We sell kits to hobby robot builders and schools, and they ask for a small tracked base on which to build their own robots. We want a tracked robot tank chassis that runs once the customer adds cells and a receiver.

1. Volume: 3,000 a year.
2. Size: at most 180 mm long, 170 mm wide and 75 mm high, tracks included.
3. Mass: at most 700 g with cells.
4. Payload: 0.3 kg on top.
5. Speed: at least 0.4 m/s on a level floor with the payload.
6. Steering: forward, reverse, and turning on the spot with the payload, also on grippy floors (friction 0.8).
7. Ground clearance: at least 12 mm, for cables and door strips.
8. Use: indoors, dry, on hard floors and short carpet.
9. Supply: AA cells that the customer buys, alkaline or rechargeable, 7.5 V nominal at most.
10. Control: it takes commands from the customer's receiver over a 3.3 V serial lead with a five-pole plug of 1.25 mm pitch.
11. A blocked track must not burn out a motor or the wiring. An off switch must stay within reach when the top is loaded.
12. Accessories: customers bolt on their own parts with M3 screws, on top and at the ends. The top must also take a standard hobby servo (body 40 x 20 mm, screw holes 49 x 10 mm apart).
13. The tracks must stay on in turns, and small differences in their length must be adjustable with hand tools.

The maker is a small sheet-metal and moulding shop. The volume doesn't carry dedicated press dies for metal parts. Kits are put together by hand, with screwdrivers, hex keys, spanners, a hand press and a soldering iron.

**Design reasoning**

**What the numbers ask for**

The pieces add up to about 607 g with cells. With 0.3 kg on top, the robot weighs 0.907 x 9.81 = 8.9 N, or 4.45 N a track. Straight running is light work. The hard case is turning on the spot, when the tracks scrub sideways.

**Design decisions**

1. **Two wheels a side, 99 mm apart.** There are no road wheels, so the load sits under the four wheels. With 127 mm between track centres, a turn takes 0.8 x 4.45 x 99/161 = 2.2 N a track. At the band's 27 mm working radius that is 0.059 N m.
   - Filling the 180 mm length would allow a 117 mm wheelbase, with 3 mm left for adjusting the track, but would raise the torque to 0.065 N m.
   - Sprung road wheels would add pieces and joints for a 9 N robot on flat floors.

2. **One bought 48:1 gearmotor a side.** The common flat hobby type gives 240 rpm unloaded and 0.08 N m stalled at 6 V.
   - Unloaded speed is 240/60 x 2π x 0.027 = 0.68 m/s. At the 0.02 N m running torque it is about 0.5 m/s.
   - The turn takes 74% of stall torque, so it suits short spells only.
   - A 120:1 version would turn more easily, but would reach only 0.27 m/s unloaded, which misses the speed target.

3. **Five AA cells.** They give 6 V rechargeable or 7.5 V alkaline.
   - Four rechargeable cells give 4.8 V, which cuts stall torque to 0.064 N m and leaves almost nothing over the turn.
   - Six alkaline cells exceed 7.5 V, and their longer holder would take the board's place.

4. **A folded box whose walls carry the axles.** Two flat plates on standoffs would need a bracket for each gearmotor and idler. A tray's side walls do that job.
   - Tray and deck are 2.5 mm aluminium 5052-H32, 100 x 139 mm. Steel of that thickness would add over 400 g and break the mass limit.
   - The deck sits on four 25 mm standoffs. The walls stop 0.3 mm below it, so the screws pull it onto the standoffs alone.
   - A 3 N load at mid-span gives 3 x 112/4 = 84 N mm. Across the servo window and slots 41.5 mm of metal remains, so the stress is about 2 MPa.

5. **Packing the box.** The gearboxes stand in front, 57.4 mm apart. The 56.5 mm wide cell holder reaches forward between the motors, and the 46 x 38 mm board lies ahead of it. The gearboxes have 1.25 mm of room above and below.

6. **A track driven by teeth, run slack.** A plain band driven by friction needs 3/(e^(0.5π) - 1) = 0.8 N in its slack run to pass the 3 N stall pull. That tension would have to be held on every kit.
   - Instead, 35 rubber teeth run in a groove round each wheel, and eight bars across the drive wheel's groove push them.
   - Two teeth span 21.1 mm and the bars stand 21.2 mm apart at the working radius, so they keep step.
   - The same teeth guide the track. To climb out round a wheel, the band must stretch by π x 3 - 1.1 = 8.3 mm.
   - The track is 1.1 mm longer than the taut path, so its upper run arches 6.5 mm.
   - The ridge is parted into teeth so that only the 2 mm band bends.

7. **Wheels in ABS, 52 mm across.** Both kinds share a rim, a web and fourteen spokes.
   - The drive wheel pushes onto the shaft's two flats. At stall the flats press on the ABS with about 6 MPa.
   - An M2.5 screw and a brass collar clamp the wheel on the shaft's end. The collar's flange stays 0.3 mm clear of the hub, so the screw always squeezes the hub's web.
   - The shaft's bearings are the gearbox's own. With half the weight on one wheel, 16 mm outside the case, the outer bearing carries about 9 N, and up to 5 N more from the side load of a turn.

8. **Idlers on fixed brass axles.** An M3 screw clamps a 6 mm collar to the wall, and the wheel turns on it with 0.15 mm of play. At these loads a ball bearing earns nothing. The screw's slot lets the axle move 3 mm back and 1.5 mm forward to suit the track's length.

9. **A board that guards the motors.** It carries two MOSFET bridges, a guard against reversed cells, a 3.3 V regulator and a controller.
   - Above 6 V the controller, whose program isn't written yet, is to shorten the pulses, so that the motors see 6 V.
   - It is also to rest a motor that takes over 0.8 A for 2 s, or over 0.45 A on average for half a minute.
   - A resettable fuse (holds 1.35 A, trips at 2.7 A) sits on the holder's plus tag, so leads, plug and switch all lie behind it.
   - The slide switch is in the rear wall. Its lever stands 3.5 mm out, clear of anything on the deck.

10. **Leads.** Seven 26 AWG leads run inside the box; the six that go forward lie over the holder's side walls, clear of the cells. None crosses a moving joint. The battery's plug is too large for the motors' sockets.
   - The holder's red lead is cut to 250 mm and its black one to 200 mm. With the holder on the deck, to make room for a servo, they need about 240 and 185 mm by way of the deck's front edge.
   - Their slack, which isn't drawn, lies folded behind the left motor (red) and over the front of the board (black).
   - A notch 7 mm wide and deep in that edge lets them up, with 4.5 mm of it behind the front wall.

**Making, at 3,000 a year**

- Tray: turret-punched, folded, anodised black. The front wall's lowest slots end 0.4 mm above the bend, and the middle one 0.2 mm inside it, where punched slots would distort, so they are milled after folding.
- Deck: turret-punched flat, anodised black.
- Wheels: injection moulded with 1 degree of draft, and 0.6 in the collars' bores. The drive wheel needs four slides to free its bars, the idler two.
- Tracks: compression moulded in natural rubber, 60 Shore A, in the outline they have on the wheels.
- Collars: turned from C360 brass.
- Board: two-layer FR4, etched, placed and soldered.
- Bought: gearmotors, capacitors, holder, fuse, switch, connectors, standoffs, nylon spacers, clinch parts, screws and nuts.

**Assembly**

1. Press the board's posts and the holder's nuts into the floor; screw in the switch.
2. Solder a capacitor and leads to each motor. Pass each shaft through its wall and fit two M2.5 screws and nuts.
3. Fit the idlers with their collars and spacers, then the drive wheels with their collars and screws.
4. Screw down the board, then the standoffs.
5. Solder the fuse and the black lead to the holder and screw the holder in. Solder the switch's leads, plug in, fold the slack away, and load the cells.
6. Stretch the tracks over the wheels. Set each idler until the upper run arches about 6 mm, then tighten its lock nut from above.
7. Plug in the receiver's lead and screw on the deck.

For service, four screws free the deck. Changing cells needs this too, which is the price of keeping them low and enclosed.

**Check against the brief**

- Volume: met; no piece needs a dedicated press die.
- Size: met, within 180 x 170 x 75 mm. It is 159 x 151 x 66.5 mm; 162 mm long with the idlers fully back, and about 72 mm high with them fully forward.
- Mass: met at about 607 g of the 700 allowed (about 640 g with rechargeable cells of 30 g each), though 7% over my working budget of 565 g.
- Payload: met for the deck's strength, with about 2 MPa where the alloy yields at 160 or more; the gearbox's outer bearing is to be tested. The tracks rise 21.5 mm above the deck, so a wide load needs spacers.
- Speed: about 0.5 m/s at running torque; to be tested with payload on carpet.
- Turning on the spot: missed in part, and to be tested for the rest. By calculation it works on fresh or rechargeable cells, in short spells, with the payload near the middle; at the deck's side edge the payload raises one track's torque to about 0.074 N m, close to stall. Even with a centred payload the motors draw about 1.5 A together, more than the fuse holds for long. Missed on half-used alkaline cells, when the loaded robot must turn in an arc. The wheelbase must come down until such cells manage the turn too, also with the payload at the side edge, and until both motors together stay within the fuse's 1.35 A; how far has to be worked out from their voltage under load, less what the motor fuses (see blocked track) take of it, and the robot will tip fore and aft more easily.
- Ground clearance: met, 13.35 mm under the screw heads for the 12 asked.
- Indoor use: to be tested, above all for wear in the gearbox's outer bearing.
- Supply: met; 5 x 1.5 = 7.5 V nominal at most.
- Control: to be tested. The board's circuit includes the five-pole socket, but the model doesn't draw it yet, and the controller's program is still to be written.
- Blocked track: missed so far. Resting a stalled motor relies on the controller's program, which is still to be written. The fuse guards the wiring against a short, but one stalled motor takes 1 A, less than the fuse holds. Each motor therefore needs a smaller resettable fuse of its own, which stops a stall even if the program hangs; its size has to be found by test, since it must still let a turn on the spot through.
- Switch within reach: met; the lever stands 3.5 mm out of the rear wall, 15 mm below the deck's top.
- M3 accessories: met, by slots in deck, floor and walls, though there is too little room for nuts over, under or beside the gearmotors, or under the cell holder.
- Servo: met only in part. The window and holes fit, with 27.5 mm from the deck's top to the floor; a servo that reaches deeper under its ears needs washers. The cell holder must then move onto the deck, turned across it ahead of the servo, with its fuse to the front. There it covers the deck's front screws, whose heads stand 1.65 mm high, so it goes on after them, on 2 mm of washers and with 10 mm screws and nuts. Its leads are long enough for that and come up through the notch in the deck's front edge, since neither the battery's plug nor the switch passes the cable holes. The holder covers those holes there, so the receiver's lead shares the notch. Whether customers may be asked to move the holder is a question for the buyer.
- Track retention and adjustment: adjustment met, with the deck off, for tracks up to 6 mm longer or 3 mm shorter than drawn. Staying on in turns and meshing are to be tried on first samples, since a short track may tick on the bars; its length should err long.

**Open points**

The model that follows doesn't show these changes yet:
- Wheelbase: holds up release.
- Motor fuses: hold up release.

The buyer's answer on moving the holder holds up release too.

design.py (build123d, millimetres) builds the pieces and their assembly, and ends with product, the parts list, where each made piece names the folder of its shop programs. Its other words: bodies: what moves as one, the first standing still; joins: how the copies of a body hold; joints: a tree, each at 0 in the pose drawn; holds_by: the pair that keeps a setting, or hand, or load; flexible: thin and springy; couples: gears, screws, belts and cables; rolls: how it runs on the floor; cables: drawn only; order: each copy with the way it comes from, and how far; show: about six seconds of the product at work; along: threaded on before the wire is fixed; carries: the load of its use; yearly: how many are made in a year; spec: the ratings, loads, sizes and flows of such a product; drives: what moves each axis; tools: tool points with their payload. Part 1 of 2:

FILE: design.py
"""Tracked robot base: a punched aluminium box on two rubber tracks, each driven by a bought 48:1 gearmotor.

x runs along the axles, y along the tracks; the gearmotors are in front (-y), and the left side is +x.
"""
import math

from build123d import *


UP = (Align.CENTER, Align.CENTER, Align.MIN)
DOWN = (Align.CENTER, Align.CENTER, Align.MAX)
BOTH = (1, -1)
DRAFT = 1  # degrees, on all mouldings
PIN_DRAFT = 0.6  # in their bores
SLOPE, PIN_SLOPE = (math.tan(math.radians(angle)) for angle in (DRAFT, PIN_DRAFT))

# Layout
WHEELBASE = 99
AXLE_Y = WHEELBASE / 2
DRIVE_Y, IDLER_Y = -AXLE_Y, AXLE_Y
AXLE_Z = 30
TRACK_X = 63.5  # middle of each track
FLOOR_Z = 15  # underside of the tray

# Tray and deck
SHEET = 2.5
BODY_W, BODY_L = 100, 139
STANDOFF_L, STANDOFF_AF, STANDOFF_THREAD = 25, 5.5, 8
DECK_Z = FLOOR_Z + SHEET + STANDOFF_L
WALL_GAP = 0.3  # under the deck, so that it is screwed down on the standoffs alone
TRAY_H = SHEET + STANDOFF_L - WALL_GAP
BEND_R = 2.5  # inside; one thickness is the least for this alloy
BEND_OUT = BEND_R + SHEET
FLOOR_X, FLOOR_Y = BODY_W / 2 - BEND_OUT, BODY_L / 2 - BEND_OUT  # where the bends start
SIDE_L = 121  # the side walls stop short, which leaves the corners open
END_BEND_L = 94
RELIEF = SHEET  # width of the slots at the ends of the side bends
STANDOFFS = [(sx * 22, sy * 56) for sx in BOTH for sy in BOTH]
SLOT_W, SLOT_LONG, SLOT_SHORT, SLOT_UPRIGHT = 3.2, 12, 7, 5.4  # accessory slots and holes take M3
M3_CLEAR, M25_CLEAR, M2_CLEAR = 3.4, 2.9, 2.4
CLINCH_HOLE = 4.2  # for self-clinching M3 nuts and standoffs
TAKE_UP, LET_OUT = 3, 1.5  # each idler slides this far back and forward in its slot, to suit its track's length
CABLE_HOLE = 7
PITCH = 8  # of the accessory pattern
AXLE_H = AXLE_Z - FLOOR_Z
ROWS = [AXLE_H + PITCH * k for k in (-1, 0, 1)]  # in the walls, above the underside
UPRIGHT_ROWS = [AXLE_H + 7.5 * k for k in (-1, 0, 1)]
SERVO_L, SERVO_W, SERVO_Y, SERVO_HOLES = 41, 20.5, 17, (10, 49)  # window for a standard servo; the battery holder then moves onto the deck
SERVO_NOTCH = 5  # in the window's rear end, for the servo's lead

# Gearmotor of the TT pattern, bought: the output shaft is its z axis, the face on the wall is z = BOX_T, the motor lies at -x
BOX_W, BOX_T, BOX_EDGE = 22.5, 18.8, 1.2
SEAM, SEAM_W = BOX_T / 2, 0.3
NOSE, NOSE_R, TAIL = 11.25, 4.5, -26
NECK_END, NECK_D, NECK_T = -36.5, 22.4, 17.3
LUG_END, LUG_W, LUG_T, LUG_HOLE_X, LUG_HOLE = 17, 5.4, 3, 14.3, 3
HOOK_X, HOOK_L, HOOK_W, HOOK_H = -29.6, 2.8, 4, 0.6
MOUNTS, MOUNT_HOLE = [(-20.5, s * 8.75) for s in BOTH], 3
CASE_SCREWS, CASE_WELL_D, CASE_WELL_DEPTH = [(-22.8, s * 4.5) for s in BOTH], 4, 3
PILOT_D, PILOT_H, LOCATOR_X, LOCATOR_D, LOCATOR_H = 9, 0.8, -11, 4, 2  # both stand in holes of the side wall
BOX_X = BODY_W / 2 - SHEET - BOX_T  # inner face of each gearbox
SHAFT_D, SHAFT_FLATS, SHAFT_OUT, SHAFT_THREAD, SHAFT_PLAY = 5.4, 3.7, 9, 8, 0.1  # steel, tapped M2.5
SHAFT_FOOT, SHAFT_END = 1.5, BOX_T + SHAFT_OUT
MOTOR_D, MOTOR_FLATS, MOTOR_L, MOTOR_CAP, MOTOR_BOSS_D = 20.1, 15.1, 25, 5, 6.1  # size 130
TAB_X, TAB_L, TAB_W, TAB_T = 6.6, 3, 2, 0.4
STRAP_T, STRAP_W, STRAP_R, STRAP_TIP, STRAP_HOLE = 0.6, 12.4, 1.5, -26.5, 6.3
STRAP_L = STRAP_TIP - (TAIL - MOTOR_L)  # inside
STRAP_WINDOW = (HOOK_L + 0.4, HOOK_W + 0.4)
STRAP_WINDOW_Z = HOOK_X - STRAP_WINDOW[0] / 2 - (TAIL - MOTOR_L)
OUTPUT_RPM, STALL = 240, 0.08  # at 6 V: without load, and N m at 1 A

# Wheels: z is the axle and points outward, z = 0 is the middle of the rim; drive wheel and idler differ only in their bosses and in the drive wheel's bars
WHEEL_D, WHEEL_W, RIM_BORE, WEB = 52, 15, 43, 2.2
ROOT_R, SMALL_ROOT_R = 1, 0.5  # in the inside corners
RIM_EDGE, HUB_EDGE = 0.6, 0.7
GROOVE_W, GROOVE_FLOOR_W, GROOVE_DEPTH = 3.2, 2.6, 3.2  # its flanks are nearly square, so that a side load doesn't lift the track
BARS, BAR_H, BAR_ROOT, BAR_TIP, BAR_EDGE = 8, 3, 2.2, 1.2, 0.3  # down in the drive wheel's groove, they push the track's teeth
NOTCHES, NOTCH_W, NOTCH_FLOOR_W, NOTCH_DEPTH, NOTCH_R = 8, 4.8, 3.6, 2, 0.7
SPOKES, SPOKE_T, SPOKE_AT_HUB, SPOKE_AT_RIM, SPOKE_BLEND = 14, 1.9, 6, 3.8, 4
POCKET_NOSE, POCKET_CORNER, LEDGE = 1.4, 1.3, 0.2  # the pockets between the spokes are round at the hub, and end in the blends of hub and rim
HUB_D, HUB_BORE, HUB_TIP, HUB_BACK = 17.5, 13, 12, WHEEL_W / 2
HUB_SLOT_W, HUB_SLOT_DEPTH = 4, 3.5
BOSS_D = 10  # inside the hub; the drive wheel's reaches in to the wall
END_PLAY = 0.3  # of the idler, on each side
SPACER_D, SPACER_BORE, SPACER_L = 12, 6.4, 6  # the idler's boss runs against a nylon sleeve
BOSS_END = TRACK_X - BODY_W / 2 - END_PLAY
IDLER_BOSS_END = BOSS_END - SPACER_L
SOCKET_Z, SOCKET_PRESS = BOX_X + SHAFT_END - TRACK_X, 0.05  # the drive wheel is pushed on until the shaft's end stops here
LEAD_IN = 0.5
GATE_Y, GATE_RECESS_W, GATE_RECESS_DEPTH = 3.9, 3, 0.5  # the drive wheel's gate is sunk in its boss's end
WHEEL_TURN = {("right", "drive"): 180.5, ("right", "idler"): 44.5, ("left", "drive"): -0.5, ("left", "idler"): 0.5}  # the drive wheels are in mesh with the tracks' teeth

# Collars: the long ones are the idlers' axles, the short ones clamp the drive wheels on their shafts' ends
COLLAR_LONG, COLLAR_SHORT, LONG_BORE, SHORT_BORE = 20, 10, 3.2, 2.7
COLLAR_D, COLLAR_EDGE, FLANGE_D, FLANGE_T = 6, 0.15, 8, 1
WHEEL_BORE = COLLAR_D + 0.15
RECESS_Z = BODY_W / 2 + COLLAR_LONG - FLANGE_T - END_PLAY - TRACK_X  # floor of the hub's recess
SEAT_Z = RECESS_Z + END_PLAY + FLANGE_T - COLLAR_SHORT  # the short collar's end bears here; its flange stays clear, so that the screw squeezes the hub

# Track: rubber of 60 Shore A; it is moulded to the outline that it has on the wheels, with the upper run arched
TRACK_W, BAND, RIB_R, RIB_ROOT_R, RIBS = 18, 2, 2, 0.8, 54
ARCH = 6.5  # rise of the upper run
NEUTRAL = BAND / 2  # from the inner face to the line that keeps its length when the band bends
RIDGE_H, RIDGE_PLAY = 3, 0.2  # a ridge inside the band runs in the wheels' grooves, with this play at each flank
TEETH, TOOTH_ROOT, TOOTH_TIP = 35, 6.5, 2.5  # the ridge is parted into teeth, two to each pitch of the bars; they guide and drive the track, and let the thin band bend evenly

# Holder for five AA cells (IEC R6), which lie across, behind the gearboxes
CELL_D, CELL_L, CELLS, CELL_BAY, CELL_PITCH = 14.3, 50.3, 5, 14.6, 15
HOLDER_W, HOLDER_L, HOLDER_H, HOLDER_WALL, HOLDER_Y = 56.5, 77.5, 16, 1.2, 13.5
CONTACT_T, CONTACT_W, TAG_W, TERMINAL_H, SPRING_WIRE, SPRING_BITE = 0.3, 8, 3, 17.5, 0.6, 0.2
CONTACT_X = HOLDER_W / 2 - HOLDER_WALL - CONTACT_T
CELL_Z, CRADLE_LIP = HOLDER_WALL + CELL_D / 2, 2.9
CELL_ROWS = [((k - CELLS // 2) * CELL_PITCH, (-1) ** k) for k in range(CELLS)]  # y, and the side of the plus pole
HOLDER_SCREWS = [(0, s * 1.5 * CELL_PITCH) for s in BOTH]
FUSE_BODY, FUSE_PITCH, FUSE_WIRE = (3, 9, 12), 5, 0.5  # a radial resettable fuse, on the plus tag

BOARD_W, BOARD_L, BOARD_T, BOARD_R, BOARD_Y = 46, 38, 1.6, 2, -45.5
TONGUE_W, TONGUE_Y = 36, -6  # its front part is narrower, and lies between the standoffs
BOARD_HALF = [(TONGUE_W / 2, -BOARD_L / 2), (TONGUE_W / 2, TONGUE_Y), (BOARD_W / 2, TONGUE_Y), (BOARD_W / 2, BOARD_L / 2)]
BOARD_OUTLINE = [*BOARD_HALF, *[(-x, y) for x, y in reversed(BOARD_HALF)]]
POST_L = 10  # self-clinching standoffs, from the floor's underside
BOARD_SCREWS = [(s * x, y) for s in BOTH for x, y in ((14, -10), (16, 15))]
BOARD_POSTS = [(x, BOARD_Y + y) for x, y in BOARD_SCREWS]
BOARD_Z = FLOOR_Z + POST_L
# The battery has a JST XH plug, too large for the motors' JST PH sockets: pitch, pin, its hole, the socket's body, its offset and floor, the plug's body
XH = {"pitch": 2.5, "pin": 0.64, "hole": 1, "body": (7.4, 5.75, 7), "offset": -0.5, "floor": 2, "plug": (5.7, 4.1, 7.8)}
PH = {"pitch": 2, "pin": 0.5, "hole": 0.75, "body": (5.9, 4.5, 6), "offset": -0.55, "floor": 1.7, "plug": (4.7, 3.2, 6.3)}
BRIDGE_X, BRIDGE_SOCKET_Y = 8.3, 15.5  # each motor's socket stands behind its bridge
SOCKETS = {"battery": (XH, -19.7, 6, 90), "left": (PH, BRIDGE_X, BRIDGE_SOCKET_Y, 0), "right": (PH, -BRIDGE_X, BRIDGE_SOCKET_Y, 0)}  # series, x, y, turn
PIN_GRIP, PIN_TAIL = 0.04, 3.4

# Panel slide switch: its two ears are screwed to the inside of the rear wall, and its lever stands outside
SWITCH_BODY, SWITCH_LEVER, SWITCH_TRAVEL = (12.7, 6.9, 6.4), (4, 3, 6), 4
EARS_L, EARS_T, EAR_PITCH, EAR_THREAD = 24, 0.8, 19, 1.8  # tapped M2
SWITCH_TAGS, SWITCH_TAG = (-4.7, 0, 4.7), (0.6, 2, 4)
SWITCH_WINDOW = (SWITCH_LEVER[0] + SWITCH_TRAVEL + 1, SWITCH_LEVER[1] + 1)
SWITCH_SCREWS = [(s * EAR_PITCH / 2, 0) for s in BOTH]

# Leads
LEAD_D = 1.3  # 26 AWG
LANE_X, LANE_END, LANE_Z, LANE_PITCH = (HOLDER_W - HOLDER_WALL) / 2, -19, FLOOR_Z + SHEET + TERMINAL_H, 1.6  # the leads lie one above the other

# Openings: (along, across, length, width, angle); a hole is as long as wide
FRONT_OPENINGS = [
    *[(s * 40, z, SLOT_LONG, SLOT_W, 0) for s in BOTH for z in ROWS],
    *[(s * 20, z, length, SLOT_W, 0) for s in BOTH for z, length in zip(ROWS, (SLOT_LONG, SLOT_SHORT, SLOT_LONG))],
    *[(0, z, SLOT_UPRIGHT, SLOT_W, 90) for z in UPRIGHT_ROWS],
]
REAR_OPENINGS = [
    *[row for row in FRONT_OPENINGS if row[0] and row[1] > ROWS[0]],
    *[(x, AXLE_H, M2_CLEAR, M2_CLEAR, 0) for x, _ in SWITCH_SCREWS],
]
MOUNT_Y, MOUNT_LOW, MOUNT_HIGH = DRIVE_Y - MOUNTS[0][0], AXLE_H + MOUNTS[1][1], AXLE_H + MOUNTS[0][1]
MOUNT_SLOT_X = FLOOR_X - SHEET / 2  # the lower screw's hole runs as a slot through the bend, to this centre in the floor
SIDE_OPENINGS = [
    (IDLER_Y + (TAKE_UP - LET_OUT) / 2, AXLE_H, SLOT_W + TAKE_UP + LET_OUT, SLOT_W, 0),  # idler's screw
    (DRIVE_Y, AXLE_H, PILOT_D + 0.2, PILOT_D + 0.2, 0),  # gearbox's pilot
    (DRIVE_Y - LOCATOR_X, AXLE_H, LOCATOR_D + 0.4, LOCATOR_D + 0.4, 0),  # gearbox's locator
    (MOUNT_Y, MOUNT_HIGH, M25_CLEAR, M25_CLEAR, 0),  # gearbox's upper screw, behind the wheel
    *[(0, z, SLOT_UPRIGHT, SLOT_W, 90) for z in UPRIGHT_ROWS[1:]],
    *[(s * 10, ROWS[1], SLOT_W, SLOT_W, 0) for s in BOTH],
]
FLOOR_OPENINGS = [
    *[(x, y, M3_CLEAR, M3_CLEAR, 0) for x, y in STANDOFFS],
    *[(x, y, CLINCH_HOLE, CLINCH_HOLE, 0) for x, y in BOARD_POSTS],
    *[(x, HOLDER_Y + y, CLINCH_HOLE, CLINCH_HOLE, 0) for x, y in HOLDER_SCREWS],
    *[(s * 33.5, 2 * PITCH * k, SLOT_LONG, SLOT_W, 0) for s in BOTH for k in range(-3, 4)],
    *[(s * 12, 2 * PITCH * k, SLOT_LONG, SLOT_W, 0) for s in BOTH for k in range(-1, 4)],
    *[(0, s * 55, SLOT_LONG, SLOT_W, 0) for s in BOTH],
]
DECK_OPENINGS = [
    *[(x, y, M3_CLEAR, M3_CLEAR, 0) for x, y in STANDOFFS],
    *[(x, y, CABLE_HOLE, CABLE_HOLE, 0) for x, y in ((-5, -25), (5, -36), (-5, -47))],
    (0, -BODY_L / 2, 2 * CABLE_HOLE, CABLE_HOLE, 90),  # notch in the front edge, for the battery holder's leads when it is on the deck
    (0, SERVO_Y + SERVO_L / 2, SERVO_NOTCH, SERVO_NOTCH, 0),
    *[(sx * SERVO_HOLES[0] / 2, SERVO_Y + sy * SERVO_HOLES[1] / 2, SLOT_W, SLOT_W, 0) for sx in BOTH for sy in BOTH],
    *[(sx * 26, sy * 42, SLOT_LONG, SLOT_W, -sx * sy * 40) for sx in BOTH for sy in BOTH],
    *[(sx * x, sy * y, SLOT_W, SLOT_W, 0) for x, y in ((5.5, 60), (30, 53), (38, 53), (38, 45), (15, 45)) for sx in BOTH for sy in BOTH],
    *[(s * 38, PITCH * k, SLOT_LONG, SLOT_W, 0) for s in BOTH for k in range(-4, 5)],
    *[(s * 24, PITCH * k, SLOT_SHORT, SLOT_W, 0) for s in BOTH for k in range(-3, 4)],
]


def openings(plane, rows):
    """Slots and holes on a plane."""
    with BuildSketch(plane) as pattern:
        for u, v, length, width, angle in rows:
            with Locations((u, v)):
                if length > width:
                    SlotOverall(length, width, rotation=angle)
                else:
                    Circle(width / 2)
    return pattern.sketch


def make_tray():
    with BuildPart() as tray:
        with BuildSketch():  # floor
            Rectangle(2 * FLOOR_X, SIDE_L)
            Rectangle(END_BEND_L, 2 * FLOOR_Y)
            with GridLocations(2 * FLOOR_X + SHEET, 0, 2, 1):
                Rectangle(SHEET, SIDE_L, mode=Mode.SUBTRACT)
            with GridLocations(2 * FLOOR_X - RELIEF + SLOT_LONG, SIDE_L + RELIEF, 2, 2):
                SlotOverall(SLOT_LONG, RELIEF, mode=Mode.SUBTRACT)
        extrude(amount=SHEET)
        for plane, start, length in ((Plane.XZ, FLOOR_X, SIDE_L), (Plane.YZ, FLOOR_Y, END_BEND_L)):
            with BuildSketch(plane):  # bends
                with Locations((start, BEND_OUT)):
                    Circle(BEND_OUT)
                    Circle(BEND_R, mode=Mode.SUBTRACT)
                    Rectangle(BEND_OUT, BEND_OUT, align=(Align.MIN, Align.MAX), mode=Mode.INTERSECT)
                mirror(about=Plane.YZ)
            extrude(amount=length / 2, both=True)
        with BuildSketch(Plane.XY.offset(BEND_OUT)):  # walls
            with GridLocations(BODY_W - SHEET, 0, 2, 1):
                Rectangle(SHEET, SIDE_L)
            with GridLocations(0, BODY_L - SHEET, 1, 2):
                Rectangle(BODY_W, SHEET)
        extrude(amount=TRAY_H - BEND_OUT)
        for s, rows in zip(BOTH, (FRONT_OPENINGS, REAR_OPENINGS)):
            extrude(openings(Plane.XZ.offset(s * BODY_L / 2), rows), SHEET + 0.1, both=True, mode=Mode.SUBTRACT)
        with Locations((0, BODY_L / 2, AXLE_H)):  # window for the switch's lever
            Box(SWITCH_WINDOW[0], 2 * SHEET + 0.2, SWITCH_WINDOW[1], mode=Mode.SUBTRACT)
        for s in BOTH:
            extrude(openings(Plane.YZ.offset(s * BODY_W / 2), SIDE_OPENINGS), SHEET + 0.1, both=True, mode=Mode.SUBTRACT)
            with BuildSketch(Plane.YZ.offset(s * MOUNT_SLOT_X)):  # slot through the bend, with its round end in the floor
                with Locations((MOUNT_Y, 0)):
                    SlotCenterToCenter(2 * MOUNT_LOW, M25_CLEAR, rotation=90)
            extrude(amount=s * 2 * BEND_OUT, mode=Mode.SUBTRACT)
            with Locations((s * MOUNT_SLOT_X, MOUNT_Y)):
                Hole(M25_CLEAR / 2, BEND_OUT)
        extrude(openings(Plane.XY, FLOOR_OPENINGS), SHEET, both=True, mode=Mode.SUBTRACT)
    return tray.part


def make_deck():
    with BuildPart() as deck:
        with BuildSketch():
            Rectangle(BODY_W, BODY_L)
            with Locations((0, SERVO_Y)):
                RectangleRounded(SERVO_W, SERVO_L, 1, mode=Mode.SUBTRACT)
        extrude(amount=SHEET)
        extrude(openings(Plane.XY, DECK_OPENINGS), SHEET, both=True, mode=Mode.SUBTRACT)
    return deck.part


def flatted(diameter, flats, plane=Plane.XY):
    """A round with two flats, which face along y."""
    with BuildSketch(plane) as section:
        Circle(diameter / 2)
        Rectangle(2 * diameter, flats, mode=Mode.INTERSECT)
    return section.sketch


def spoke_pocket():
    """The room between two spokes, on the y axis, from the back up to the web; all its corners are rounded."""
    depth, angle = HUB_TIP - WEB / 2, math.pi / SPOKES
    apex = (SPOKE_T / 2 - HUB_TIP * SLOPE) / math.sin(angle)
    with BuildPart() as pocket:
        with BuildSketch(Plane.XY.offset(-HUB_TIP)) as mouth:
            Polygon((0, apex), *[(s * WHEEL_D * math.sin(angle), apex + WHEEL_D * math.cos(angle)) for s in BOTH], align=None)
            Circle(RIM_BORE / 2 + depth * SLOPE, mode=Mode.INTERSECT)
            fillet(mouth.vertices().sort_by(Axis.Y)[0], POCKET_NOSE + depth * SLOPE)
            fillet(mouth.vertices().group_by(Axis.Y)[-1], POCKET_CORNER + depth * SLOPE)
        extrude(amount=depth, taper=DRAFT)
        fillet(pocket.edges().group_by(Axis.Z)[-1], ROOT_R)
    return pocket.part


def rim_notch():
    """One notch, on the x axis, from the rim's back up to the groove; it narrows by its draft."""
    with BuildPart() as notch:
        for z in (-WHEEL_W / 2, -GROOVE_FLOOR_W / 4):
            inset = (z + WHEEL_W / 2) * SLOPE
            floor = (WHEEL_D / 2 - NOTCH_DEPTH + inset, NOTCH_FLOOR_W / 2 - inset)
            mouth = (WHEEL_D / 2 + 0.5 + inset, NOTCH_W / 2 - inset)
            with BuildSketch(Plane.XY.offset(z)) as section:
                Polygon(*[(x, -y) for x, y in (floor, mouth)], mouth, floor, align=None)
                fillet(section.vertices().group_by(Axis.X)[0], NOTCH_R)
        loft(ruled=True)
    return notch.part


def wheel_body(boss_end):
    """Rim, spokes and hub, without a bore."""
    r, half, rim = WHEEL_D / 2, WHEEL_W / 2, RIM_BORE / 2 + LEDGE
    hub, recess, boss, floor = HUB_D / 2, HUB_BORE / 2, BOSS_D / 2, RECESS_Z - WEB
    lean = lambda height: height * SLOPE
    # Each side, from the hub: the spokes slope down to the rim, and the rim runs over its land into the groove. Points are (radius, height, rounding).
    side = [(rim, SPOKE_AT_RIM, ROOT_R), (rim + lean(half - SPOKE_AT_RIM), half, RIM_EDGE), (r - lean(half), half, RIM_EDGE),
            (r, GROOVE_W / 2, 0), (r - GROOVE_DEPTH, GROOVE_FLOOR_W / 2, SMALL_ROOT_R)]
    outline = [
        (0, RECESS_Z, 0), (recess, RECESS_Z, ROOT_R), (recess + lean(HUB_TIP - RECESS_Z), HUB_TIP, HUB_EDGE), (hub - lean(HUB_TIP), HUB_TIP, HUB_EDGE),
        (hub - lean(SPOKE_AT_HUB), SPOKE_AT_HUB, SPOKE_BLEND), *side, *[(x, -z, radius) for x, z, radius in reversed(side)],
        (hub - lean(SPOKE_AT_HUB), -SPOKE_AT_HUB, ROOT_R), (hub - lean(HUB_BACK), -HUB_BACK, 0), (recess + lean(HUB_BACK + floor), -HUB_BACK, 0),
        (recess, floor, HUB_EDGE), (boss, floor, HUB_EDGE), (boss - lean(boss_end + floor), -boss_end, 0), (0, -boss_end, 0),
    ]
    pocket, notch = spoke_pocket(), rim_notch()
    with BuildPart() as wheel:
        with BuildSketch(Plane.XZ) as section:
            Polygon(*[(x, z) for x, z, _ in reversed(outline)], align=None)
            for x, z, radius in outline:
                if radius:
                    fillet(section.vertices().sort_by_distance((x, z, 0))[0], radius)
        revolve(axis=Axis.Z)
        for turn in (0, 180):  # from both sides: pockets that leave the spokes on a web, and notches across the lands
            with PolarLocations(0, SPOKES):
                add(pocket, rotation=(0, turn, 0), mode=Mode.SUBTRACT)
            with PolarLocations(0, NOTCHES, start_angle=180 / NOTCHES):
                add(notch, rotation=(0, turn, 0), mode=Mode.SUBTRACT)
        with BuildSketch(Plane.XY.offset(HUB_TIP)):  # slot in the hub's tip
            with Locations((hub, 0)):
                Rectangle(6, HUB_SLOT_W)
        extrude(amount=-HUB_SLOT_DEPTH, taper=2 * DRAFT, mode=Mode.SUBTRACT)
    return wheel.part


def collar_bore(z, depth):
    """A drafted bore for a collar, with a lead-in; it opens upward at z."""
    mouth = WHEEL_BORE / 2 + depth * PIN_SLOPE
    with BuildPart() as bore:
        with BuildSketch(Plane.XZ):
            Polygon((0, z), (0, z - depth), (WHEEL_BORE / 2, z - depth), (mouth, z - 0.3), (mouth + 0.3, z), align=None)
        revolve(axis=Axis.Z)
    return bore.part


def drive_bars():
    """The bars across the groove, midway between the notches; they are rooted in its floor and flanks."""
    foot = BAR_ROOT + (BAR_ROOT - BAR_TIP) * SMALL_ROOT_R / BAR_H
    with BuildPart() as bars:
        with BuildSketch(mode=Mode.PRIVATE) as section:
            Polygon((-SMALL_ROOT_R, -foot / 2), (BAR_H, -BAR_TIP / 2), (BAR_H, BAR_TIP / 2), (-SMALL_ROOT_R, foot / 2), align=None)
            fillet(section.vertices().group_by(Axis.X)[-1], BAR_EDGE)
        with BuildSketch():
            with PolarLocations(WHEEL_D / 2 - GROOVE_DEPTH, BARS):
                add(section.sketch)
        extrude(amount=GROOVE_W / 2, both=True)
    return bars.part


def make_wheel():
    """The drive wheel: a push fit on the TT shaft, 5.4 across and 3.7 over its flats"""
    d, flats = SHAFT_D - SOCKET_PRESS, SHAFT_FLATS - SOCKET_PRESS
    with BuildPart() as wheel:
        add(wheel_body(BOSS_END))
        add(drive_bars())
        with Locations((0, 0, -BOSS_END)):  # recess for the gate
            Box(GATE_RECESS_W, BOSS_D, GATE_RECESS_DEPTH, align=(Align.CENTER, Align.MIN, Align.MIN), mode=Mode.SUBTRACT)
        add(collar_bore(RECESS_Z, RECESS_Z - SEAT_Z), mode=Mode.SUBTRACT)
        Hole(SHORT_BORE / 2)
        extrude(flatted(d, flats, Plane.XY.offset(SOCKET_Z)), -BOSS_END - SOCKET_Z, mode=Mode.SUBTRACT)
        mouth = flatted(d + 2 * LEAD_IN, flats + 2 * LEAD_IN, Plane.XY.offset(-BOSS_END))
        extrude(mouth, 2 * LEAD_IN, taper=30, mode=Mode.SUBTRACT)
    return wheel.part


def make_idler_wheel():
    """It runs on the long collar; its bore is narrowest in the middle"""
    depth = (RECESS_Z + IDLER_BOSS_END) / 2
    with BuildPart() as wheel:
        add(wheel_body(IDLER_BOSS_END))
        add(collar_bore(RECESS_Z, depth), mode=Mode.SUBTRACT)
        add(collar_bore(IDLER_BOSS_END, depth), rotation=(180, 0, 0), mode=Mode.SUBTRACT)
    return wheel.part


def track_line(radius):
    """The closed line at this radius round both wheels: straight below, arched above."""
    drop = (AXLE_Y ** 2 - ARCH ** 2) / (2 * ARCH)  # from the axles down to the arch's centre
    tilt = math.atan2(AXLE_Y, drop)
    x, y = AXLE_Y + radius * math.sin(tilt), radius * math.cos(tilt)
    with BuildLine() as line:
        Line((-AXLE_Y, -radius), (AXLE_Y, -radius))
        ThreePointArc((AXLE_Y, -radius), (AXLE_Y + radius, 0), (x, y))
        ThreePointArc((x, y), (0, radius + ARCH), (-x, y))
        ThreePointArc((-x, y), (-AXLE_Y - radius, 0), (-AXLE_Y, -radius))
    return line.wire()


def make_track():
    """The band, with its ribs evenly spaced from the middle of the lower run, and its teeth from a gap ahead of the drive wheel."""
    r = WHEEL_D / 2
    back, inside, ridge, neutral = (track_line(r + offset) for offset in (BAND, 0, -RIDGE_H, NEUTRAL))
    below, ahead = (neutral.param_at_point(neutral.closest_points(point)[0]) for point in ((0, -WHEELBASE, 0), (-WHEELBASE, 0, 0)))
    spots = lambda count, start: [(start + k / count) % 1 for k in range(count)]
    inward = lambda places: [Plane(neutral @ u, x_dir=neutral % u, z_dir=(0, 0, 1)) for u in places]
    ribs = [back.closest_points(neutral @ u)[0] for u in spots(RIBS, below)]
    root = GROOVE_W / 2 - RIDGE_PLAY
    tip = root - RIDGE_H * (GROOVE_W - GROOVE_FLOOR_W) / 2 / GROOVE_DEPTH
    with BuildPart() as track:
        with BuildSketch():  # teeth
            with Locations(*inward(spots(TEETH, ahead + 0.5 / TEETH))):
                flank = [((TOOTH_ROOT - (TOOTH_ROOT - TOOTH_TIP) * depth / RIDGE_H) / 2, NEUTRAL + depth) for depth in (-NEUTRAL / 2, RIDGE_H + NEUTRAL / 2)]
                Polygon(*flank, *[(-x, y) for x, y in reversed(flank)], align=None)
            add(Face(ridge), mode=Mode.SUBTRACT)
        extrude(amount=root, both=True)
        with BuildSketch() as tread:  # band and ribs
            add(Face(back))
            with Locations(*ribs):
                Circle(RIB_R)
            for way in BOTH:  # rounds the ribs' roots
                offset(amount=way * RIB_ROOT_R)
            add(Face(inside), mode=Mode.SUBTRACT)
        extrude(amount=TRACK_W / 2, both=True)
        for s in BOTH:  # the teeth's flanks
            loft([Pos(0, 0, s * tip) * Face(ridge), Pos(0, 0, s * root) * Face(inside)], ruled=True, mode=Mode.SUBTRACT)
    return track.part


def collar(length, bore):
    """A flanged sleeve, with its flange's outer face on z = 0."""
    with BuildPart() as sleeve:
        Cylinder(FLANGE_D / 2, FLANGE_T, align=UP)
        Cylinder(COLLAR_D / 2, length, align=UP)
        chamfer(sleeve.edges().group_by(Axis.Z)[-1], COLLAR_EDGE)
        Hole(bore / 2)
    return sleeve.part


def make_long_collar():
    return collar(COLLAR_LONG, LONG_BORE)


def make_short_collar():
    return collar(COLLAR_SHORT, SHORT_BORE)


def make_driver_board():
    with BuildPart() as board:
        with BuildSketch() as outline:
            Polygon(*BOARD_OUTLINE, align=None)
            fillet(outline.vertices(), BOARD_R)
            with Locations(*BOARD_SCREWS):
                Circle(SLOT_W / 2, mode=Mode.SUBTRACT)
            for series, x, y, turn in SOCKETS.values():
                with Locations(Location((x, y), turn)):
                    with GridLocations(series["pitch"], 0, 2, 1):
                        Circle(series["hole"] / 2, mode=Mode.SUBTRACT)
        extrude(amount=BOARD_T)
    return board.part


# Bought parts

def make_gearbox():
    with BuildPart() as box:
        with BuildSketch(Plane.XY.offset(SEAM)) as outline:
            with Locations((TAIL, 0)):
                Rectangle(NOSE - TAIL, BOX_W, align=(Align.MIN, Align.CENTER))
            fillet(outline.vertices().group_by(Axis.X)[-1], NOSE_R)
        extrude(amount=SEAM, taper=DRAFT, both=True)
        fillet(box.edges().group_by(Axis.Z)[0] + box.edges().group_by(Axis.Z)[-1], BOX_EDGE)
        with BuildSketch(Plane.XY.offset(SEAM)):  # seam of the two halves
            offset(outline.sketch_local, SEAM_W)
            offset(outline.sketch_local, -SEAM_W, mode=Mode.SUBTRACT)
        extrude(amount=SEAM_W / 2, both=True, mode=Mode.SUBTRACT)
        across = Plane((TAIL, 0, SEAM), x_dir=(0, 1, 0), z_dir=(1, 0, 0))
        extrude(flatted(NECK_D, NECK_T, across.offset(0.5)), NECK_END - TAIL - 0.5)  # neck round the motor
        extrude(flatted(MOTOR_D, MOTOR_FLATS, across), -MOTOR_L, mode=Mode.SUBTRACT)
        with BuildSketch(Plane.XY.offset(SEAM)) as lug:
            with Locations((LUG_END, 0)):
                Rectangle(LUG_END - NOSE + 0.5, LUG_W, align=(Align.MAX, Align.CENTER))
            fillet(lug.vertices().group_by(Axis.X)[-1], 1.5)
            with Locations((LUG_HOLE_X, 0)):
                Circle(LUG_HOLE / 2, mode=Mode.SUBTRACT)
        extrude(amount=LUG_T / 2, both=True)
        with BuildSketch(Plane.XZ.shift_origin((0, 0, SEAM))):  # hooks for the strap, with ramps toward the motor
            with Locations((HOOK_X, -NECK_T / 2)):
                Polygon((0, 0.3), (-HOOK_L, 0.3), (-HOOK_L, 0.05), (-1, -HOOK_H), (0, -HOOK_H), align=None)
            mirror(about=Plane.XZ)
        extrude(amount=HOOK_W / 2, both=True)
        for x, diameter, height in ((0, PILOT_D, PILOT_H), (LOCATOR_X, LOCATOR_D, LOCATOR_H)):
            with Locations((x, 0, BOX_T)):
                Cylinder(diameter / 2, height, align=UP)
            chamfer(box.edges().group_by(Axis.Z)[-1], 0.3)
        with Locations(*MOUNTS):
            Hole(MOUNT_HOLE / 2)
        with Locations(*[(x, y, BOX_T) for x, y in CASE_SCREWS]):  # wells of the case's own screws
            Hole(CASE_WELL_D / 2, CASE_WELL_DEPTH)
        with Locations((0, 0, SHAFT_FOOT)):
            Cylinder((SHAFT_D + SHAFT_PLAY) / 2, SHAFT_END, align=UP, mode=Mode.SUBTRACT)
    return box.part


def make_output_shaft():
    with BuildPart() as shaft:
        with Locations((0, 0, SHAFT_FOOT + SHAFT_PLAY)):
            Cylinder(SHAFT_D / 2, SHAFT_END - SHAFT_FOOT - SHAFT_PLAY, align=UP)
        chamfer(shaft.edges().group_by(Axis.Z)[-1], 0.2)
        with Locations(*[(0, s * (SHAFT_FLATS + 1) / 2, BOX_T + PILOT_H) for s in BOTH]):  # flats
            Box(SHAFT_D, 1, SHAFT_OUT, align=UP, mode=Mode.SUBTRACT)
        with Locations((0, 0, SHAFT_END)):  # M2.5 for the wheel's screw
            Hole(2.5 / 2, SHAFT_THREAD)
    return shaft.part


def make_motor():
    with BuildPart() as motor:
        extrude(flatted(MOTOR_D, MOTOR_FLATS), MOTOR_CAP - MOTOR_L)
        fillet(motor.faces().sort_by(Axis.Z)[-1].edges(), 0.9)
        extrude(flatted(MOTOR_D - 1, MOTOR_FLATS - 1, Plane.XY.offset(MOTOR_CAP - MOTOR_L)), -MOTOR_CAP)  # end cap with the brushes
        with Locations((0, 0, -MOTOR_L)):
            Cylinder(MOTOR_BOSS_D / 2, TAB_L / 2, align=DOWN)  # rear bearing
            with GridLocations(2 * TAB_X, 0, 2, 1):
                Box(TAB_T, TAB_W, TAB_L, align=DOWN)  # solder tabs
    return motor.part


def make_motor_strap():
    """z is the motor's axis; the back bears on the motor's end cap at z = 0."""
    with BuildPart() as strap:
        with BuildSketch(Plane.YZ):
            with Locations((0, STRAP_L)):
                RectangleRounded(NECK_T + 2 * STRAP_T, 2 * (STRAP_L + STRAP_T), STRAP_R + STRAP_T)
                RectangleRounded(NECK_T, 2 * STRAP_L, STRAP_R, mode=Mode.SUBTRACT)
                Rectangle(2 * NECK_T, 2 * STRAP_L, align=(Align.CENTER, Align.MAX), mode=Mode.INTERSECT)
        extrude(amount=STRAP_W / 2, both=True)
        Hole(STRAP_HOLE / 2)
        with Locations((0, 0, STRAP_WINDOW_Z)):
            Box(STRAP_WINDOW[1], 2 * NECK_T, STRAP_WINDOW[0], mode=Mode.SUBTRACT)
    return strap.part


def make_capacitor():
    """A ceramic disc, in the motor's coordinates; its leads lie against the tabs."""
    z, wire = -MOTOR_L - TAB_L + 0.5, 0.5
    with BuildPart() as capacitor:
        with Locations((0, 0, z - 0.6)):
            Cylinder(2.5, 2.4)
        fillet(capacitor.edges().filter_by(GeomType.CIRCLE), 0.9)
        with Locations(Location((0, (TAB_W + wire) / 2, z), (0, 90, 0))):
            Cylinder(wire / 2, 2 * TAB_X + 2)
    return capacitor.part


def pan_screw(d, length, head_d, head_h):
    """A cross-recessed pan head on z = 0, with the shank down."""
    with BuildPart() as screw:
        with BuildSketch(Plane.XZ):
            with BuildLine():
                Polyline((head_d / 2, 0.42 * head_h), (head_d / 2, 0), (d / 2, 0), (d / 2, 0.12 * d - length), (0.38 * d, -length),
                         (0, -length), (0, head_h), (0.29 * head_d, head_h))
                RadiusArc((0.29 * head_d, head_h), (head_d / 2, 0.42 * head_h), 0.9 * head_h)
            make_face()
        revolve(axis=Axis.Z)
        with Locations((0, 0, head_h)):
            for turn in (0, 90):
                Box(0.5 * head_d, 0.11 * head_d, 0.55 * head_h, rotation=(0, 0, turn), align=DOWN, mode=Mode.SUBTRACT)
    return screw.part


def button_screw(d, length, head_d, head_h, key):
    """A low domed head with a hexagon socket on z = 0, with the shank down."""
    with BuildPart() as screw:
        with BuildSketch(Plane.XZ):
            with BuildLine():
                Polyline((head_d / 2, 0.2 * head_h), (head_d / 2, 0), (d / 2, 0), (d / 2, 0.12 * d - length), (0.38 * d, -length), (0, -length), (0, head_h), (0.21 * head_d, head_h))
                RadiusArc((0.21 * head_d, head_h), (head_d / 2, 0.2 * head_h), 0.55 * head_d)
            make_face()
        revolve(axis=Axis.Z)
        with BuildSketch(Plane.XY.offset(head_h)):
            RegularPolygon(key / 2, 6, major_radius=False)
        extrude(amount=-0.6 * head_h, mode=Mode.SUBTRACT)
    return screw.part


def hexagon(across, height, turn=0):
    """A hexagon bar on z = 0 with turned ends."""
    with BuildPart() as bar:
        Cylinder(0.59 * across, height, align=UP)
        chamfer(bar.edges().filter_by(GeomType.CIRCLE), 0.08 * across)
        with BuildSketch():
            RegularPolygon(across / 2, 6, major_radius=False, rotation=turn)
        extrude(amount=height, mode=Mode.INTERSECT)
    return bar.part


def nut(d, across, height, insert=0.0):
    with BuildPart() as body:
        add(hexagon(across, height))
        if insert:
            with Locations((0, 0, height)):
                Cylinder(0.47 * across, insert, align=UP)
            fillet(body.edges().group_by(Axis.Z)[-1].filter_by(GeomType.CIRCLE), 0.4)
        Hole(d / 2)
    return body.part


def make_standoff():
    with BuildPart() as standoff:
        add(hexagon(STANDOFF_AF, STANDOFF_L, 30))
        with Locations((0, 0, 0), (0, 0, STANDOFF_L - STANDOFF_THREAD)):
            Cylinder(3 / 2, STANDOFF_THREAD, align=UP, mode=Mode.SUBTRACT)
    return standoff.part


def make_board_post():
    """A self-clinching standoff; z = 0 is the floor's underside."""
    with BuildPart() as post:
        Cylinder(CLINCH_HOLE / 2, POST_L, align=UP)
        Hole(3 / 2)
    return post.part


def make_spacer():
    with BuildPart() as spacer:
        Cylinder(SPACER_D / 2, SPACER_L, align=UP)
        chamfer(spacer.edges().filter_by(GeomType.CIRCLE), 0.2)
        Hole(SPACER_BORE / 2)
    return spacer.part


def make_holder_nut():
    """A self-clinching nut; its shank stands in the sheet below z = 0."""
    with BuildPart() as body:
        Cylinder(6.3 / 2, 1.5, align=UP)
        Cylinder(CLINCH_HOLE / 2, 0.9, align=DOWN)
        Hole(3 / 2)
    return body.part


def make_holder():
    with BuildPart() as holder:
        Box(HOLDER_W, HOLDER_L, HOLDER_H, align=UP)
        fillet(holder.edges().filter_by(Axis.Z), 1)
        with Locations((0, 0, HOLDER_WALL)):
            Box(HOLDER_W - 2 * HOLDER_WALL, HOLDER_L - 2 * HOLDER_WALL, HOLDER_H, align=UP, mode=Mode.SUBTRACT)
            with GridLocations(HOLDER_W * 2 / 3, 0, 2, 1):  # cradles, whose thin fingers reach over the cells' middles
                Box(HOLDER_W / 8, HOLDER_L - 1, CELL_D / 2 + CRADLE_LIP, align=UP)
        with Locations(*[Location((0, y, HOLDER_WALL + CELL_BAY / 2), (0, 90, 0)) for y, _ in CELL_ROWS]):
            Cylinder(CELL_BAY / 2, CELL_L, mode=Mode.SUBTRACT)
        with Locations((0, 0, CELL_Z)):  # room for fingers
            Box(HOLDER_W / 2, 2 * HOLDER_L, HOLDER_H, align=UP, mode=Mode.SUBTRACT)
        with Locations(*HOLDER_SCREWS):
            Hole(SLOT_W / 2)
    return holder.part


def make_holder_contacts():
    """Strips that join the cells in series, a conical spring at each minus pole, and two solder tags."""
    foot, radius = SPRING_WIRE / 2 + 0.05, 3.3
    rise = 2 * CONTACT_X - CELL_L + SPRING_BITE - SPRING_WIRE / 2 - foot
    coil = Helix(pitch=rise / 2.5, height=rise, radius=radius, center=(0, 0, foot), cone_angle=-30)
    with BuildPart() as spring:
        with BuildSketch(Plane(coil @ 0, z_dir=coil % 0)):
            Circle(SPRING_WIRE / 2)
        sweep(path=coil, is_frenet=True)
        with Locations((radius, 0)):  # claw of the strip that grips the wire's end
            Box(1, 1, SPRING_WIRE + 0.2, align=UP)
    with BuildPart() as contacts:
        for y, side in CELL_ROWS[:-1]:
            with Locations((side * (CONTACT_X + CONTACT_T / 2), y + CELL_PITCH / 2, CELL_Z)):
                Box(CONTACT_T, CELL_PITCH + CONTACT_W, CONTACT_W)
        for y, side in ((CELL_ROWS[0][0], -1), CELL_ROWS[-1]):
            with Locations((side * (CONTACT_X + CONTACT_T / 2), y, CELL_Z)):
                Box(CONTACT_T, CONTACT_W, CONTACT_W)
                Box(CONTACT_T, TAG_W, TERMINAL_H - CELL_Z, align=UP)
        with Locations(*[Location((-side * CONTACT_X, y, CELL_Z), (0, 90 * side, 0)) for y, side in CELL_ROWS]):
            add(spring.part)
    return contacts.part


def make_cell():
    with BuildPart() as cell:
        Cylinder(CELL_D / 2, CELL_L - 1.2, align=UP)
        chamfer(cell.edges().filter_by(GeomType.CIRCLE), 0.4)
        Cylinder(2.55, CELL_L, align=UP)
    return cell.part


def make_fuse():
    """It lies against the holder's wall, x = 0; one leg reaches over the wall to the plus tag, and the red lead is soldered to the other."""
    thick, wide, high = FUSE_BODY
    with BuildPart() as fuse:
        with Locations((thick / 2, FUSE_PITCH / 2, -high / 2 - 3)):
            Box(thick, wide, high)
        fillet(fuse.edges(), 1.2)
        with Locations(*[(thick / 2, y, FUSE_WIRE / 2) for y in (0, FUSE_PITCH)]):  # legs
            Cylinder(FUSE_WIRE / 2, 4, align=DOWN)
        bend = FUSE_WIRE / 2 - HOLDER_WALL
        with Locations(Location((bend, 0, 0), (0, 90, 0))):
            Cylinder(0.45 * FUSE_WIRE, thick / 2 - bend, align=UP)
        with Locations(Location((bend, -FUSE_WIRE / 2, 0), (-90, 0, 0))):  # its end lies across the tag
            Cylinder(FUSE_WIRE / 2, TAG_W + FUSE_WIRE, align=UP)
    return fuse.part


def make_socket(series):
    body, plug, offset_y, floor = series["body"], series["plug"], series["offset"], series["floor"]
    with BuildPart() as socket:
        with Locations((0, offset_y)):
            Box(*body, align=UP)
        with Locations((0, offset_y, floor)):
            Box(*plug, align=UP, mode=Mode.SUBTRACT)
        with Locations((0, offset_y + plug[1] / 2, floor)):  # keyway
            Box(1.2, 2, plug[2], align=UP, mode=Mode.SUBTRACT)
        with Locations(*[(s * series["pitch"] / 2, 0, -PIN_TAIL) for s in BOTH]):
            Box(series["pin"], series["pin"], PIN_TAIL + body[2] - 1, align=UP)
    return socket.part


def make_plug(series):
    body, size, offset_y, floor = series["body"], series["plug"], series["offset"], series["floor"]
    with BuildPart() as plug:
        with Locations((0, offset_y, floor)):
            Box(*size, align=UP)
        with Locations((0, offset_y + size[1] / 2, floor)):  # key
            Box(1, 1.2, size[2], align=UP)
        with Locations((0, offset_y, floor + size[2])):  # grip
            Box(body[0], size[1], 0.8, align=DOWN)
        with Locations(*[(s * series["pitch"] / 2, 0, floor) for s in BOTH]):  # contacts that grip the pins
            Box(series["pin"] - PIN_GRIP, series["pin"] - PIN_GRIP, body[2] - floor - 0.5, align=UP, mode=Mode.SUBTRACT)
    return plug.part


def make_switch():
    """Its ears bear on the panel at z = 0, and its lever points to +z."""
    with BuildPart() as switch:
        Box(*SWITCH_BODY, align=DOWN)
        with BuildSketch():
            SlotOverall(EARS_L, SWITCH_BODY[1] - 1)
        extrude(amount=-EARS_T)
        with Locations(*SWITCH_SCREWS):  # tapped collars
            Cylinder(3.4 / 2, EAR_THREAD, align=DOWN)
            Hole(2 / 2)
        Box(SWITCH_LEVER[0] + SWITCH_TRAVEL + 0.2, SWITCH_LEVER[1] + 0.2, 2, mode=Mode.SUBTRACT)
        with Locations(*[(x, 0, -SWITCH_BODY[2]) for x in SWITCH_TAGS]):  # solder tags
            Box(*SWITCH_TAG, align=DOWN)
    return switch.part


def make_switch_lever():
    with BuildPart() as lever:
        with Locations((-SWITCH_TRAVEL / 2, 0, -0.95)):
            Box(SWITCH_LEVER[0], SWITCH_LEVER[1], SWITCH_LEVER[2] + 0.95, align=UP)
    return lever.part


# Places

SIDES = {"left": 1, "right": -1}


def outward(side, x, y=DRIVE_Y):
    """On an axle at x from the middle, with z pointing out of that side."""
    return Location(Plane((SIDES[side] * x, y, AXLE_Z), x_dir=(0, 1, 0), z_dir=(SIDES[side], 0, 0)))


def in_gearbox(side, x=0.0, y=0.0, z=0.0, turn=0.0):
    return outward(side, BOX_X) * Rot(0, 0, 180) * Location((x, y, z), turn)


def on_motor(side, z=0.0):
    """On the motor's axis, z from its front face."""
    return in_gearbox(side) * Location(Plane((TAIL + z, 0, SEAM), x_dir=(0, 1, 0), z_dir=(1, 0, 0)))


def on_board(x, y, turn=0):
    return Location((x, BOARD_Y + y, BOARD_Z + BOARD_T), turn)


def at_socket(name):
    return on_board(*SOCKETS[name][1:])

FLIP = Rot(180, 0, 0)
HOLDER_AT = Location((0, HOLDER_Y, FLOOR_Z + SHEET))  # its plus tag is at the rear, on the left
FUSE_AT = Location((HOLDER_W / 2, HOLDER_Y + CELL_ROWS[-1][0] - TAG_W / 2, LANE_Z - 0.6))
SWITCH_AT = Location((0, BODY_L / 2 - SHEET, AXLE_Z), (-90, 0, 0))
COLLAR_X = TRACK_X + SEAT_Z + COLLAR_SHORT  # outer face of a drive wheel's collar

if __name__ == "__main__":
    wheel, idler_wheel, track, long_collar, short_collar = make_wheel(), make_idler_wheel(), make_track(), make_long_collar(), make_short_collar()
    gearbox, shaft, motor, strap, capacitor = make_gearbox(), make_output_shaft(), make_motor(), make_motor_strap(), make_capacitor()
    standoff, post, holder_nut, cell = make_standoff(), make_board_post(), make_holder_nut(), make_cell()
    motor_socket, motor_plug = make_socket(PH), make_plug(PH)
    frame_screw, holder_screw, board_screw = (button_screw(3, length, 5.7, 1.65, 2) for length in (8, 6, 6))
    idler_screw = pan_screw(3, 30, 5.6, 2.4)
    mount_screw, wheel_screw = (pan_screw(2.5, length, 5, 2.1) for length in (25, 20))
    spacer, switch_screw = make_spacer(), pan_screw(2, 5, 4, 1.6)
    lock_nut, mount_nut = nut(3, 5.5, 2.4, insert=1.6), nut(2.5, 5, 2)
    assembly = Compound(children=[
        Location((0, 0, FLOOR_Z)) * make_tray(),  # Tray-1
        Location((0, 0, DECK_Z)) * make_deck(),  # Deck-1
        *[Location((x, y, FLOOR_Z + SHEET)) * standoff for x, y in STANDOFFS],  # Standoff
        *[Location((x, y, FLOOR_Z)) * FLIP * frame_screw for x, y in STANDOFFS],  # Frame screw
        *[Location((x, y, DECK_Z + SHEET)) * frame_screw for x, y in STANDOFFS],  # Frame screw
        *[HOLDER_AT * Location((x, y, HOLDER_WALL)) * holder_screw for x, y in HOLDER_SCREWS],  # Holder screw
        *[on_board(x, y) * board_screw for x, y in BOARD_SCREWS],  # Board screw
        *[outward(s, TRACK_X) * Rot(0, 0, WHEEL_TURN[s, "drive"]) * wheel for s in SIDES],  # Wheel
        *[outward(s, TRACK_X, IDLER_Y) * Rot(0, 0, WHEEL_TURN[s, "idler"]) * idler_wheel for s in SIDES],  # Idler wheel
        *[Location(Plane.YZ.offset(SIDES[s] * TRACK_X)) * Location((0, AXLE_Z)) * track for s in SIDES],  # Track
        *[outward(s, BODY_W / 2 + COLLAR_LONG, IDLER_Y) * FLIP * long_collar for s in SIDES],  # Long collar
        *[outward(s, BODY_W / 2, IDLER_Y) * spacer for s in SIDES],  # Idler spacer
        *[outward(s, BODY_W / 2 + COLLAR_LONG, IDLER_Y) * idler_screw for s in SIDES],  # Idler screw
        *[outward(s, BODY_W / 2 - SHEET, IDLER_Y) * FLIP * lock_nut for s in SIDES],  # Lock nut
        *[outward(s, COLLAR_X) * FLIP * short_collar for s in SIDES],  # Short collar
        *[outward(s, COLLAR_X) * wheel_screw for s in SIDES],  # Wheel screw
        *[in_gearbox(s) * gearbox for s in SIDES],  # Gearbox
        *[in_gearbox(s, turn=WHEEL_TURN[s, "drive"]) * shaft for s in SIDES],  # Output shaft
        *[on_motor(s) * motor for s in SIDES],  # Motor
        *[on_motor(s, -MOTOR_L) * strap for s in SIDES],  # Motor strap
        *[on_motor(s) * capacitor for s in SIDES],  # Capacitor
        *[in_gearbox(s, x, y, BOX_T + SHEET) * mount_screw for s in SIDES for x, y in MOUNTS],  # Mount screw
        *[in_gearbox(s, x, y, turn=30) * FLIP * mount_nut for s in SIDES for x, y in MOUNTS],  # Mount nut
        HOLDER_AT * make_holder(),  # Battery holder-1
        HOLDER_AT * make_holder_contacts(),  # Holder contacts-1
        FUSE_AT * make_fuse(),  # Fuse-1
        *[HOLDER_AT * Location((x, y, -SHEET)) * FLIP * holder_nut for x, y in HOLDER_SCREWS],  # Holder nut
        *[HOLDER_AT * Location((side * (CONTACT_X - CELL_L), y, CELL_Z), (0, 90 * side, 0)) * cell for y, side in CELL_ROWS],  # Cell
        *[Location((x, y, FLOOR_Z)) * post for x, y in BOARD_POSTS],  # Board post
        Location((0, BOARD_Y, BOARD_Z)) * make_driver_board(),  # Driver board-1
        at_socket("battery") * make_socket(XH),  # Socket-1
        at_socket("battery") * make_plug(XH),  # Plug-1
        *[at_socket(s) * motor_socket for s in SIDES],  # Motor socket
        *[at_socket(s) * motor_plug for s in SIDES],  # Motor plug
        SWITCH_AT * make_switch(),  # Switch-1
        SWITCH_AT * make_switch_lever(),  # Switch lever-1
        *[SWITCH_AT * Location((x, y, SHEET)) * switch_screw for x, y in SWITCH_SCREWS],  # Switch screw
    ])


ABOVE, BELOW, AHEAD, ASTERN = [0, 0, 1], [0, 0, -1], [0, -1, 0], [0, 1, 0]


def copies(name, *numbers):
    return [f"{name}-{n}" for n in numbers]


def drive_train(side, n):
    """Bodies, joints, couples, joins and steps of one side; n is the number of its copies."""
    s = SIDES[side]
    out, back = [s, 0, 0], [-s, 0, 0]
    one = lambda name: f"{name}-{n}"
    hinge = lambda name, at: {"name": f"{side} {name}", "type": "hinge", "on": "frame", "moves": f"{side} {name}", "at": list(at.position), "axis": [1, 0, 0]}
    put = lambda names, way, travel: {"put": names, "from": way, "travel": travel}
    return {
        "bodies": {
            f"{side} drive": [one(name) for name in ("Wheel", "Output shaft", "Short collar", "Wheel screw")],
            f"{side} idler": [one("Idler wheel")],
        },
        "joints": [hinge("drive", outward(side, BODY_W / 2 - SHEET)), hinge("idler", outward(side, TRACK_X, IDLER_Y))],
        "couples": [
            {"follows": f"{side} idler", "drive": f"{side} drive", "between": [one("Idler wheel"), one("Wheel")], "belt": one("Track")},
        ],
        "joins": [
            [one("Wheel"), one("Output shaft"), "press"],
            [one("Capacitor"), one("Motor"), "solder"],
            [one("Motor socket"), "Driver board-1", "solder"],
            [one("Motor plug"), one("Motor socket"), "press"],
        ],
        "gearmotor": [
            {"group": f"{side} gearmotor", "steps": [
                {"put": [one(name) for name in ("Gearbox", "Output shaft", "Motor", "Motor strap")]},
                put([one("Capacitor")], ASTERN, 10),
            ]},
            {"put": [f"@{side} gearmotor"], "path": [[-s * (SHAFT_OUT + 1), 0, 0], [0, 0, 40]]},
            put(copies("Mount screw", 2 * n - 1, 2 * n), out, 30),
            put(copies("Mount nut", 2 * n - 1, 2 * n), back, 8),
        ],
        "wheels": [
            {"group": f"{side} axle", "steps": [{"put": [one("Idler wheel")]}, put([one("Long collar")], out, 30), put([one("Idler screw")], out, 40), put([one("Idler spacer")], back, 20)]},
            put([f"@{side} axle"], out, 30),
            put([one("Lock nut")], back, 10),
            put([one("Wheel")], out, 25),
            put([one("Short collar")], out, 20),
            put([one("Wheel screw")], out, 30),
        ],
    }


def lead(colour, *points):
    return {"d": LEAD_D, "finish": f"{colour} plastic", "through": [["frame", list(at), list(way)] for at, way in points]}


def pole(socket, number):
    """Where a lead enters its plug, from above."""
    series = SOCKETS[socket][0]
    return (at_socket(socket) * Location(((number - 1.5) * series["pitch"], 0, series["floor"] + series["plug"][2]))).position, BELOW


def switch_tag(number, way):
    """The upper edge of one of the switch's tags."""
    return (SWITCH_AT * Location((SWITCH_TAGS[number - 1], -SWITCH_TAG[1] / 2, 1 - SWITCH_BODY[2] - SWITCH_TAG[2]))).position, way


def motor_leads(side):
    """Both leads loop behind the motor and run forward over the holder's wall, clear of the cells."""
    s, x, y = SIDES[side], BOX_X + SEAM, DRIVE_Y - TAIL + MOTOR_L + TAB_L
    far, near = (1, 2) if s > 0 else (2, 1)
    lane = lambda start, z: [((s * LANE_X, start, z), AHEAD), ((s * LANE_X, LANE_END, z), AHEAD), ((s * 21, -27.5, z + 0.8), (-s, -0.5, 0.1))]
    red, black = LANE_Z + LANE_PITCH, LANE_Z + 2 * LANE_PITCH
    return [
        lead("red", ((s * x, y, AXLE_Z + TAB_X), ASTERN), ((s * (x + LANE_X) / 2, y + 5.5, red), (-s, 0, 0)), *lane(y, red), ((s * 13.5, -30, 38.8), (-s, 0, 0)), pole(side, near)),
        lead("black", ((s * x, y, AXLE_Z - TAB_X), ASTERN), ((s * (x - 1), y + 10, AXLE_Z + 1), ABOVE), *lane(y + 2, black), ((s * 12.5, -30, 40.3), (-s, 0, 0)), pole(side, far)),
    ]


trains = [drive_train(side, n) for n, side in enumerate(SIDES, 1)]
both_sides = lambda key: [item for train in trains for item in train[key]]
PAYLOAD = 0.3
TAG_X = CONTACT_X + CONTACT_T / 2
GEARMOTOR = f"TT gear motor 1:48, 3-6 V, {OUTPUT_RPM} rpm, 1 A stalled, metal last gear, steel shaft on one side tapped M2.5"
HOLDER = "battery holder 5 x AA, 77.5 x 56.5 x 16, solder tags, 7.5 V"
SWITCH = "panel slide switch SPDT 3 A, 12.7 x 6.9, 4 mm travel, lever 6, ears tapped M2 at 19, solder tags"

product = {
    "name": "Tracked robot base",
    "yearly": 3000,
    "pieces": {
        "Tray": {"folder": "tray", "material": "aluminium 5052-H32", "finish": "black anodised"},
        "Deck": {"folder": "deck", "material": "aluminium 5052-H32", "finish": "black anodised"},
        "Wheel": {"folder": "wheel", "material": "ABS", "finish": "#f2400e plastic"},
        "Idler wheel": {"folder": "idler_wheel", "material": "ABS", "finish": "#f2400e plastic"},
        "Track": {"folder": "track", "material": "rubber NR", "finish": "black rubber"},
        "Long collar": {"folder": "long_collar", "material": "brass C360", "finish": "brass"},
        "Short collar": {"folder": "short_collar", "material": "brass C360", "finish": "brass"},
        "Driver board": {"folder": "driver_board", "material": "FR4", "finish": "black"},
        "Gearbox": {"bought": GEARMOTOR, "material": "ABS", "finish": "#4f481f plastic", "grams": 12},
        "Output shaft": {"bought": GEARMOTOR, "material": "steel", "finish": "steel", "grams": 4, "threads": [
            {"male": False, "d": 2.5, "pitch": 0.45, "from": [0, 0, SHAFT_END], "to": [0, 0, SHAFT_END - SHAFT_THREAD]}]},
        "Motor": {"bought": GEARMOTOR, "material": "steel", "finish": "zinc steel", "grams": 17},
        "Motor strap": {"bought": GEARMOTOR, "material": "PC", "finish": "clear", "grams": 0.4, "flexible": True},
        "Capacitor": {"bought": "ceramic disc capacitor 100 nF 50 V", "material": "ceramic", "finish": "#c98a3c plastic", "grams": 0.2},
        # Machine screws that end in no lock nut carry a nylon locking patch.
        "Frame screw": {"bought": "ISO7380 M3x8", "finish": "zinc steel"},
        "Holder screw": {"bought": "ISO7380 M3x6", "finish": "zinc steel"},
        "Board screw": {"bought": "ISO7380 M3x6", "finish": "zinc steel"},
        "Idler screw": {"bought": "ISO7045 M3x30"},
        "Wheel screw": {"bought": "ISO7045 M2.5x20"},
        "Mount screw": {"bought": "ISO7045 M2.5x25", "finish": "blackened steel"},
        "Switch screw": {"bought": "ISO7045 M2x5", "finish": "blackened steel"},
        "Idler spacer": {"bought": "round spacer M6 x 6, bore 6.4, outside 12, nylon", "material": "PA6", "finish": "black plastic", "grams": 0.55},
        "Mount nut": {"bought": "ISO4032 M2.5"},
        "Lock nut": {"bought": "ISO10511 M3"},
        "Holder nut": {"bought": "CLINCH M3"},
        "Board post": {"bought": f"STANDOFF M3x{POST_L}"},
        "Standoff": {"bought": "hexagon standoff M3 x 25, female-female, 5.5 across flats, brass", "material": "brass", "finish": "brass", "grams": 4.82, "threads": [
            {"male": False, "d": 3, "pitch": 0.5, "from": [0, 0, a], "to": [0, 0, b]} for a, b in ((0, STANDOFF_THREAD), (STANDOFF_L, STANDOFF_L - STANDOFF_THREAD))]},
        "Battery holder": {"bought": HOLDER, "material": "PP", "finish": "black plastic", "grams": 13},
        "Holder contacts": {"bought": HOLDER, "material": "spring steel, nickel plated", "finish": "nickel", "grams": 2.5, "flexible": True},
        "Fuse": {"bought": "resettable fuse, radial, 30 V, holds 1.35 A, trips at 2.7 A", "material": "epoxy", "finish": "#d9a21e plastic", "grams": 0.5},
        "Cell": {"bought": "CELL AA", "grams": 23},
        "Socket": {"bought": "JST XH board socket B2B-XH-A, 2 poles, 3 A", "material": "PA6", "finish": "white plastic", "grams": 0.3},
        "Plug": {"bought": "JST XH crimp plug XHP-2, 2 poles, 3 A", "material": "PA6", "finish": "white plastic", "grams": 0.2},
        "Motor socket": {"bought": "JST PH board socket B2B-PH-K, 2 poles, 2 A", "material": "PA6", "finish": "white plastic", "grams": 0.15},
        "Motor plug": {"bought": "JST PH crimp plug PHR-2, 2 poles, 2 A", "material": "PA6", "finish": "white plastic", "grams": 0.1},
        "Switch": {"bought": SWITCH, "material": "zinc steel", "finish": "zinc steel", "grams": 2.2, "threads": [
            {"male": False, "d": 2, "pitch": 0.4, "from": [x, y, 0], "to": [x, y, -EAR_THREAD]} for x, y in SWITCH_SCREWS]},
        "Switch lever": {"bought": SWITCH, "material": "pom", "finish": "black plastic", "grams": 0.3},
    },
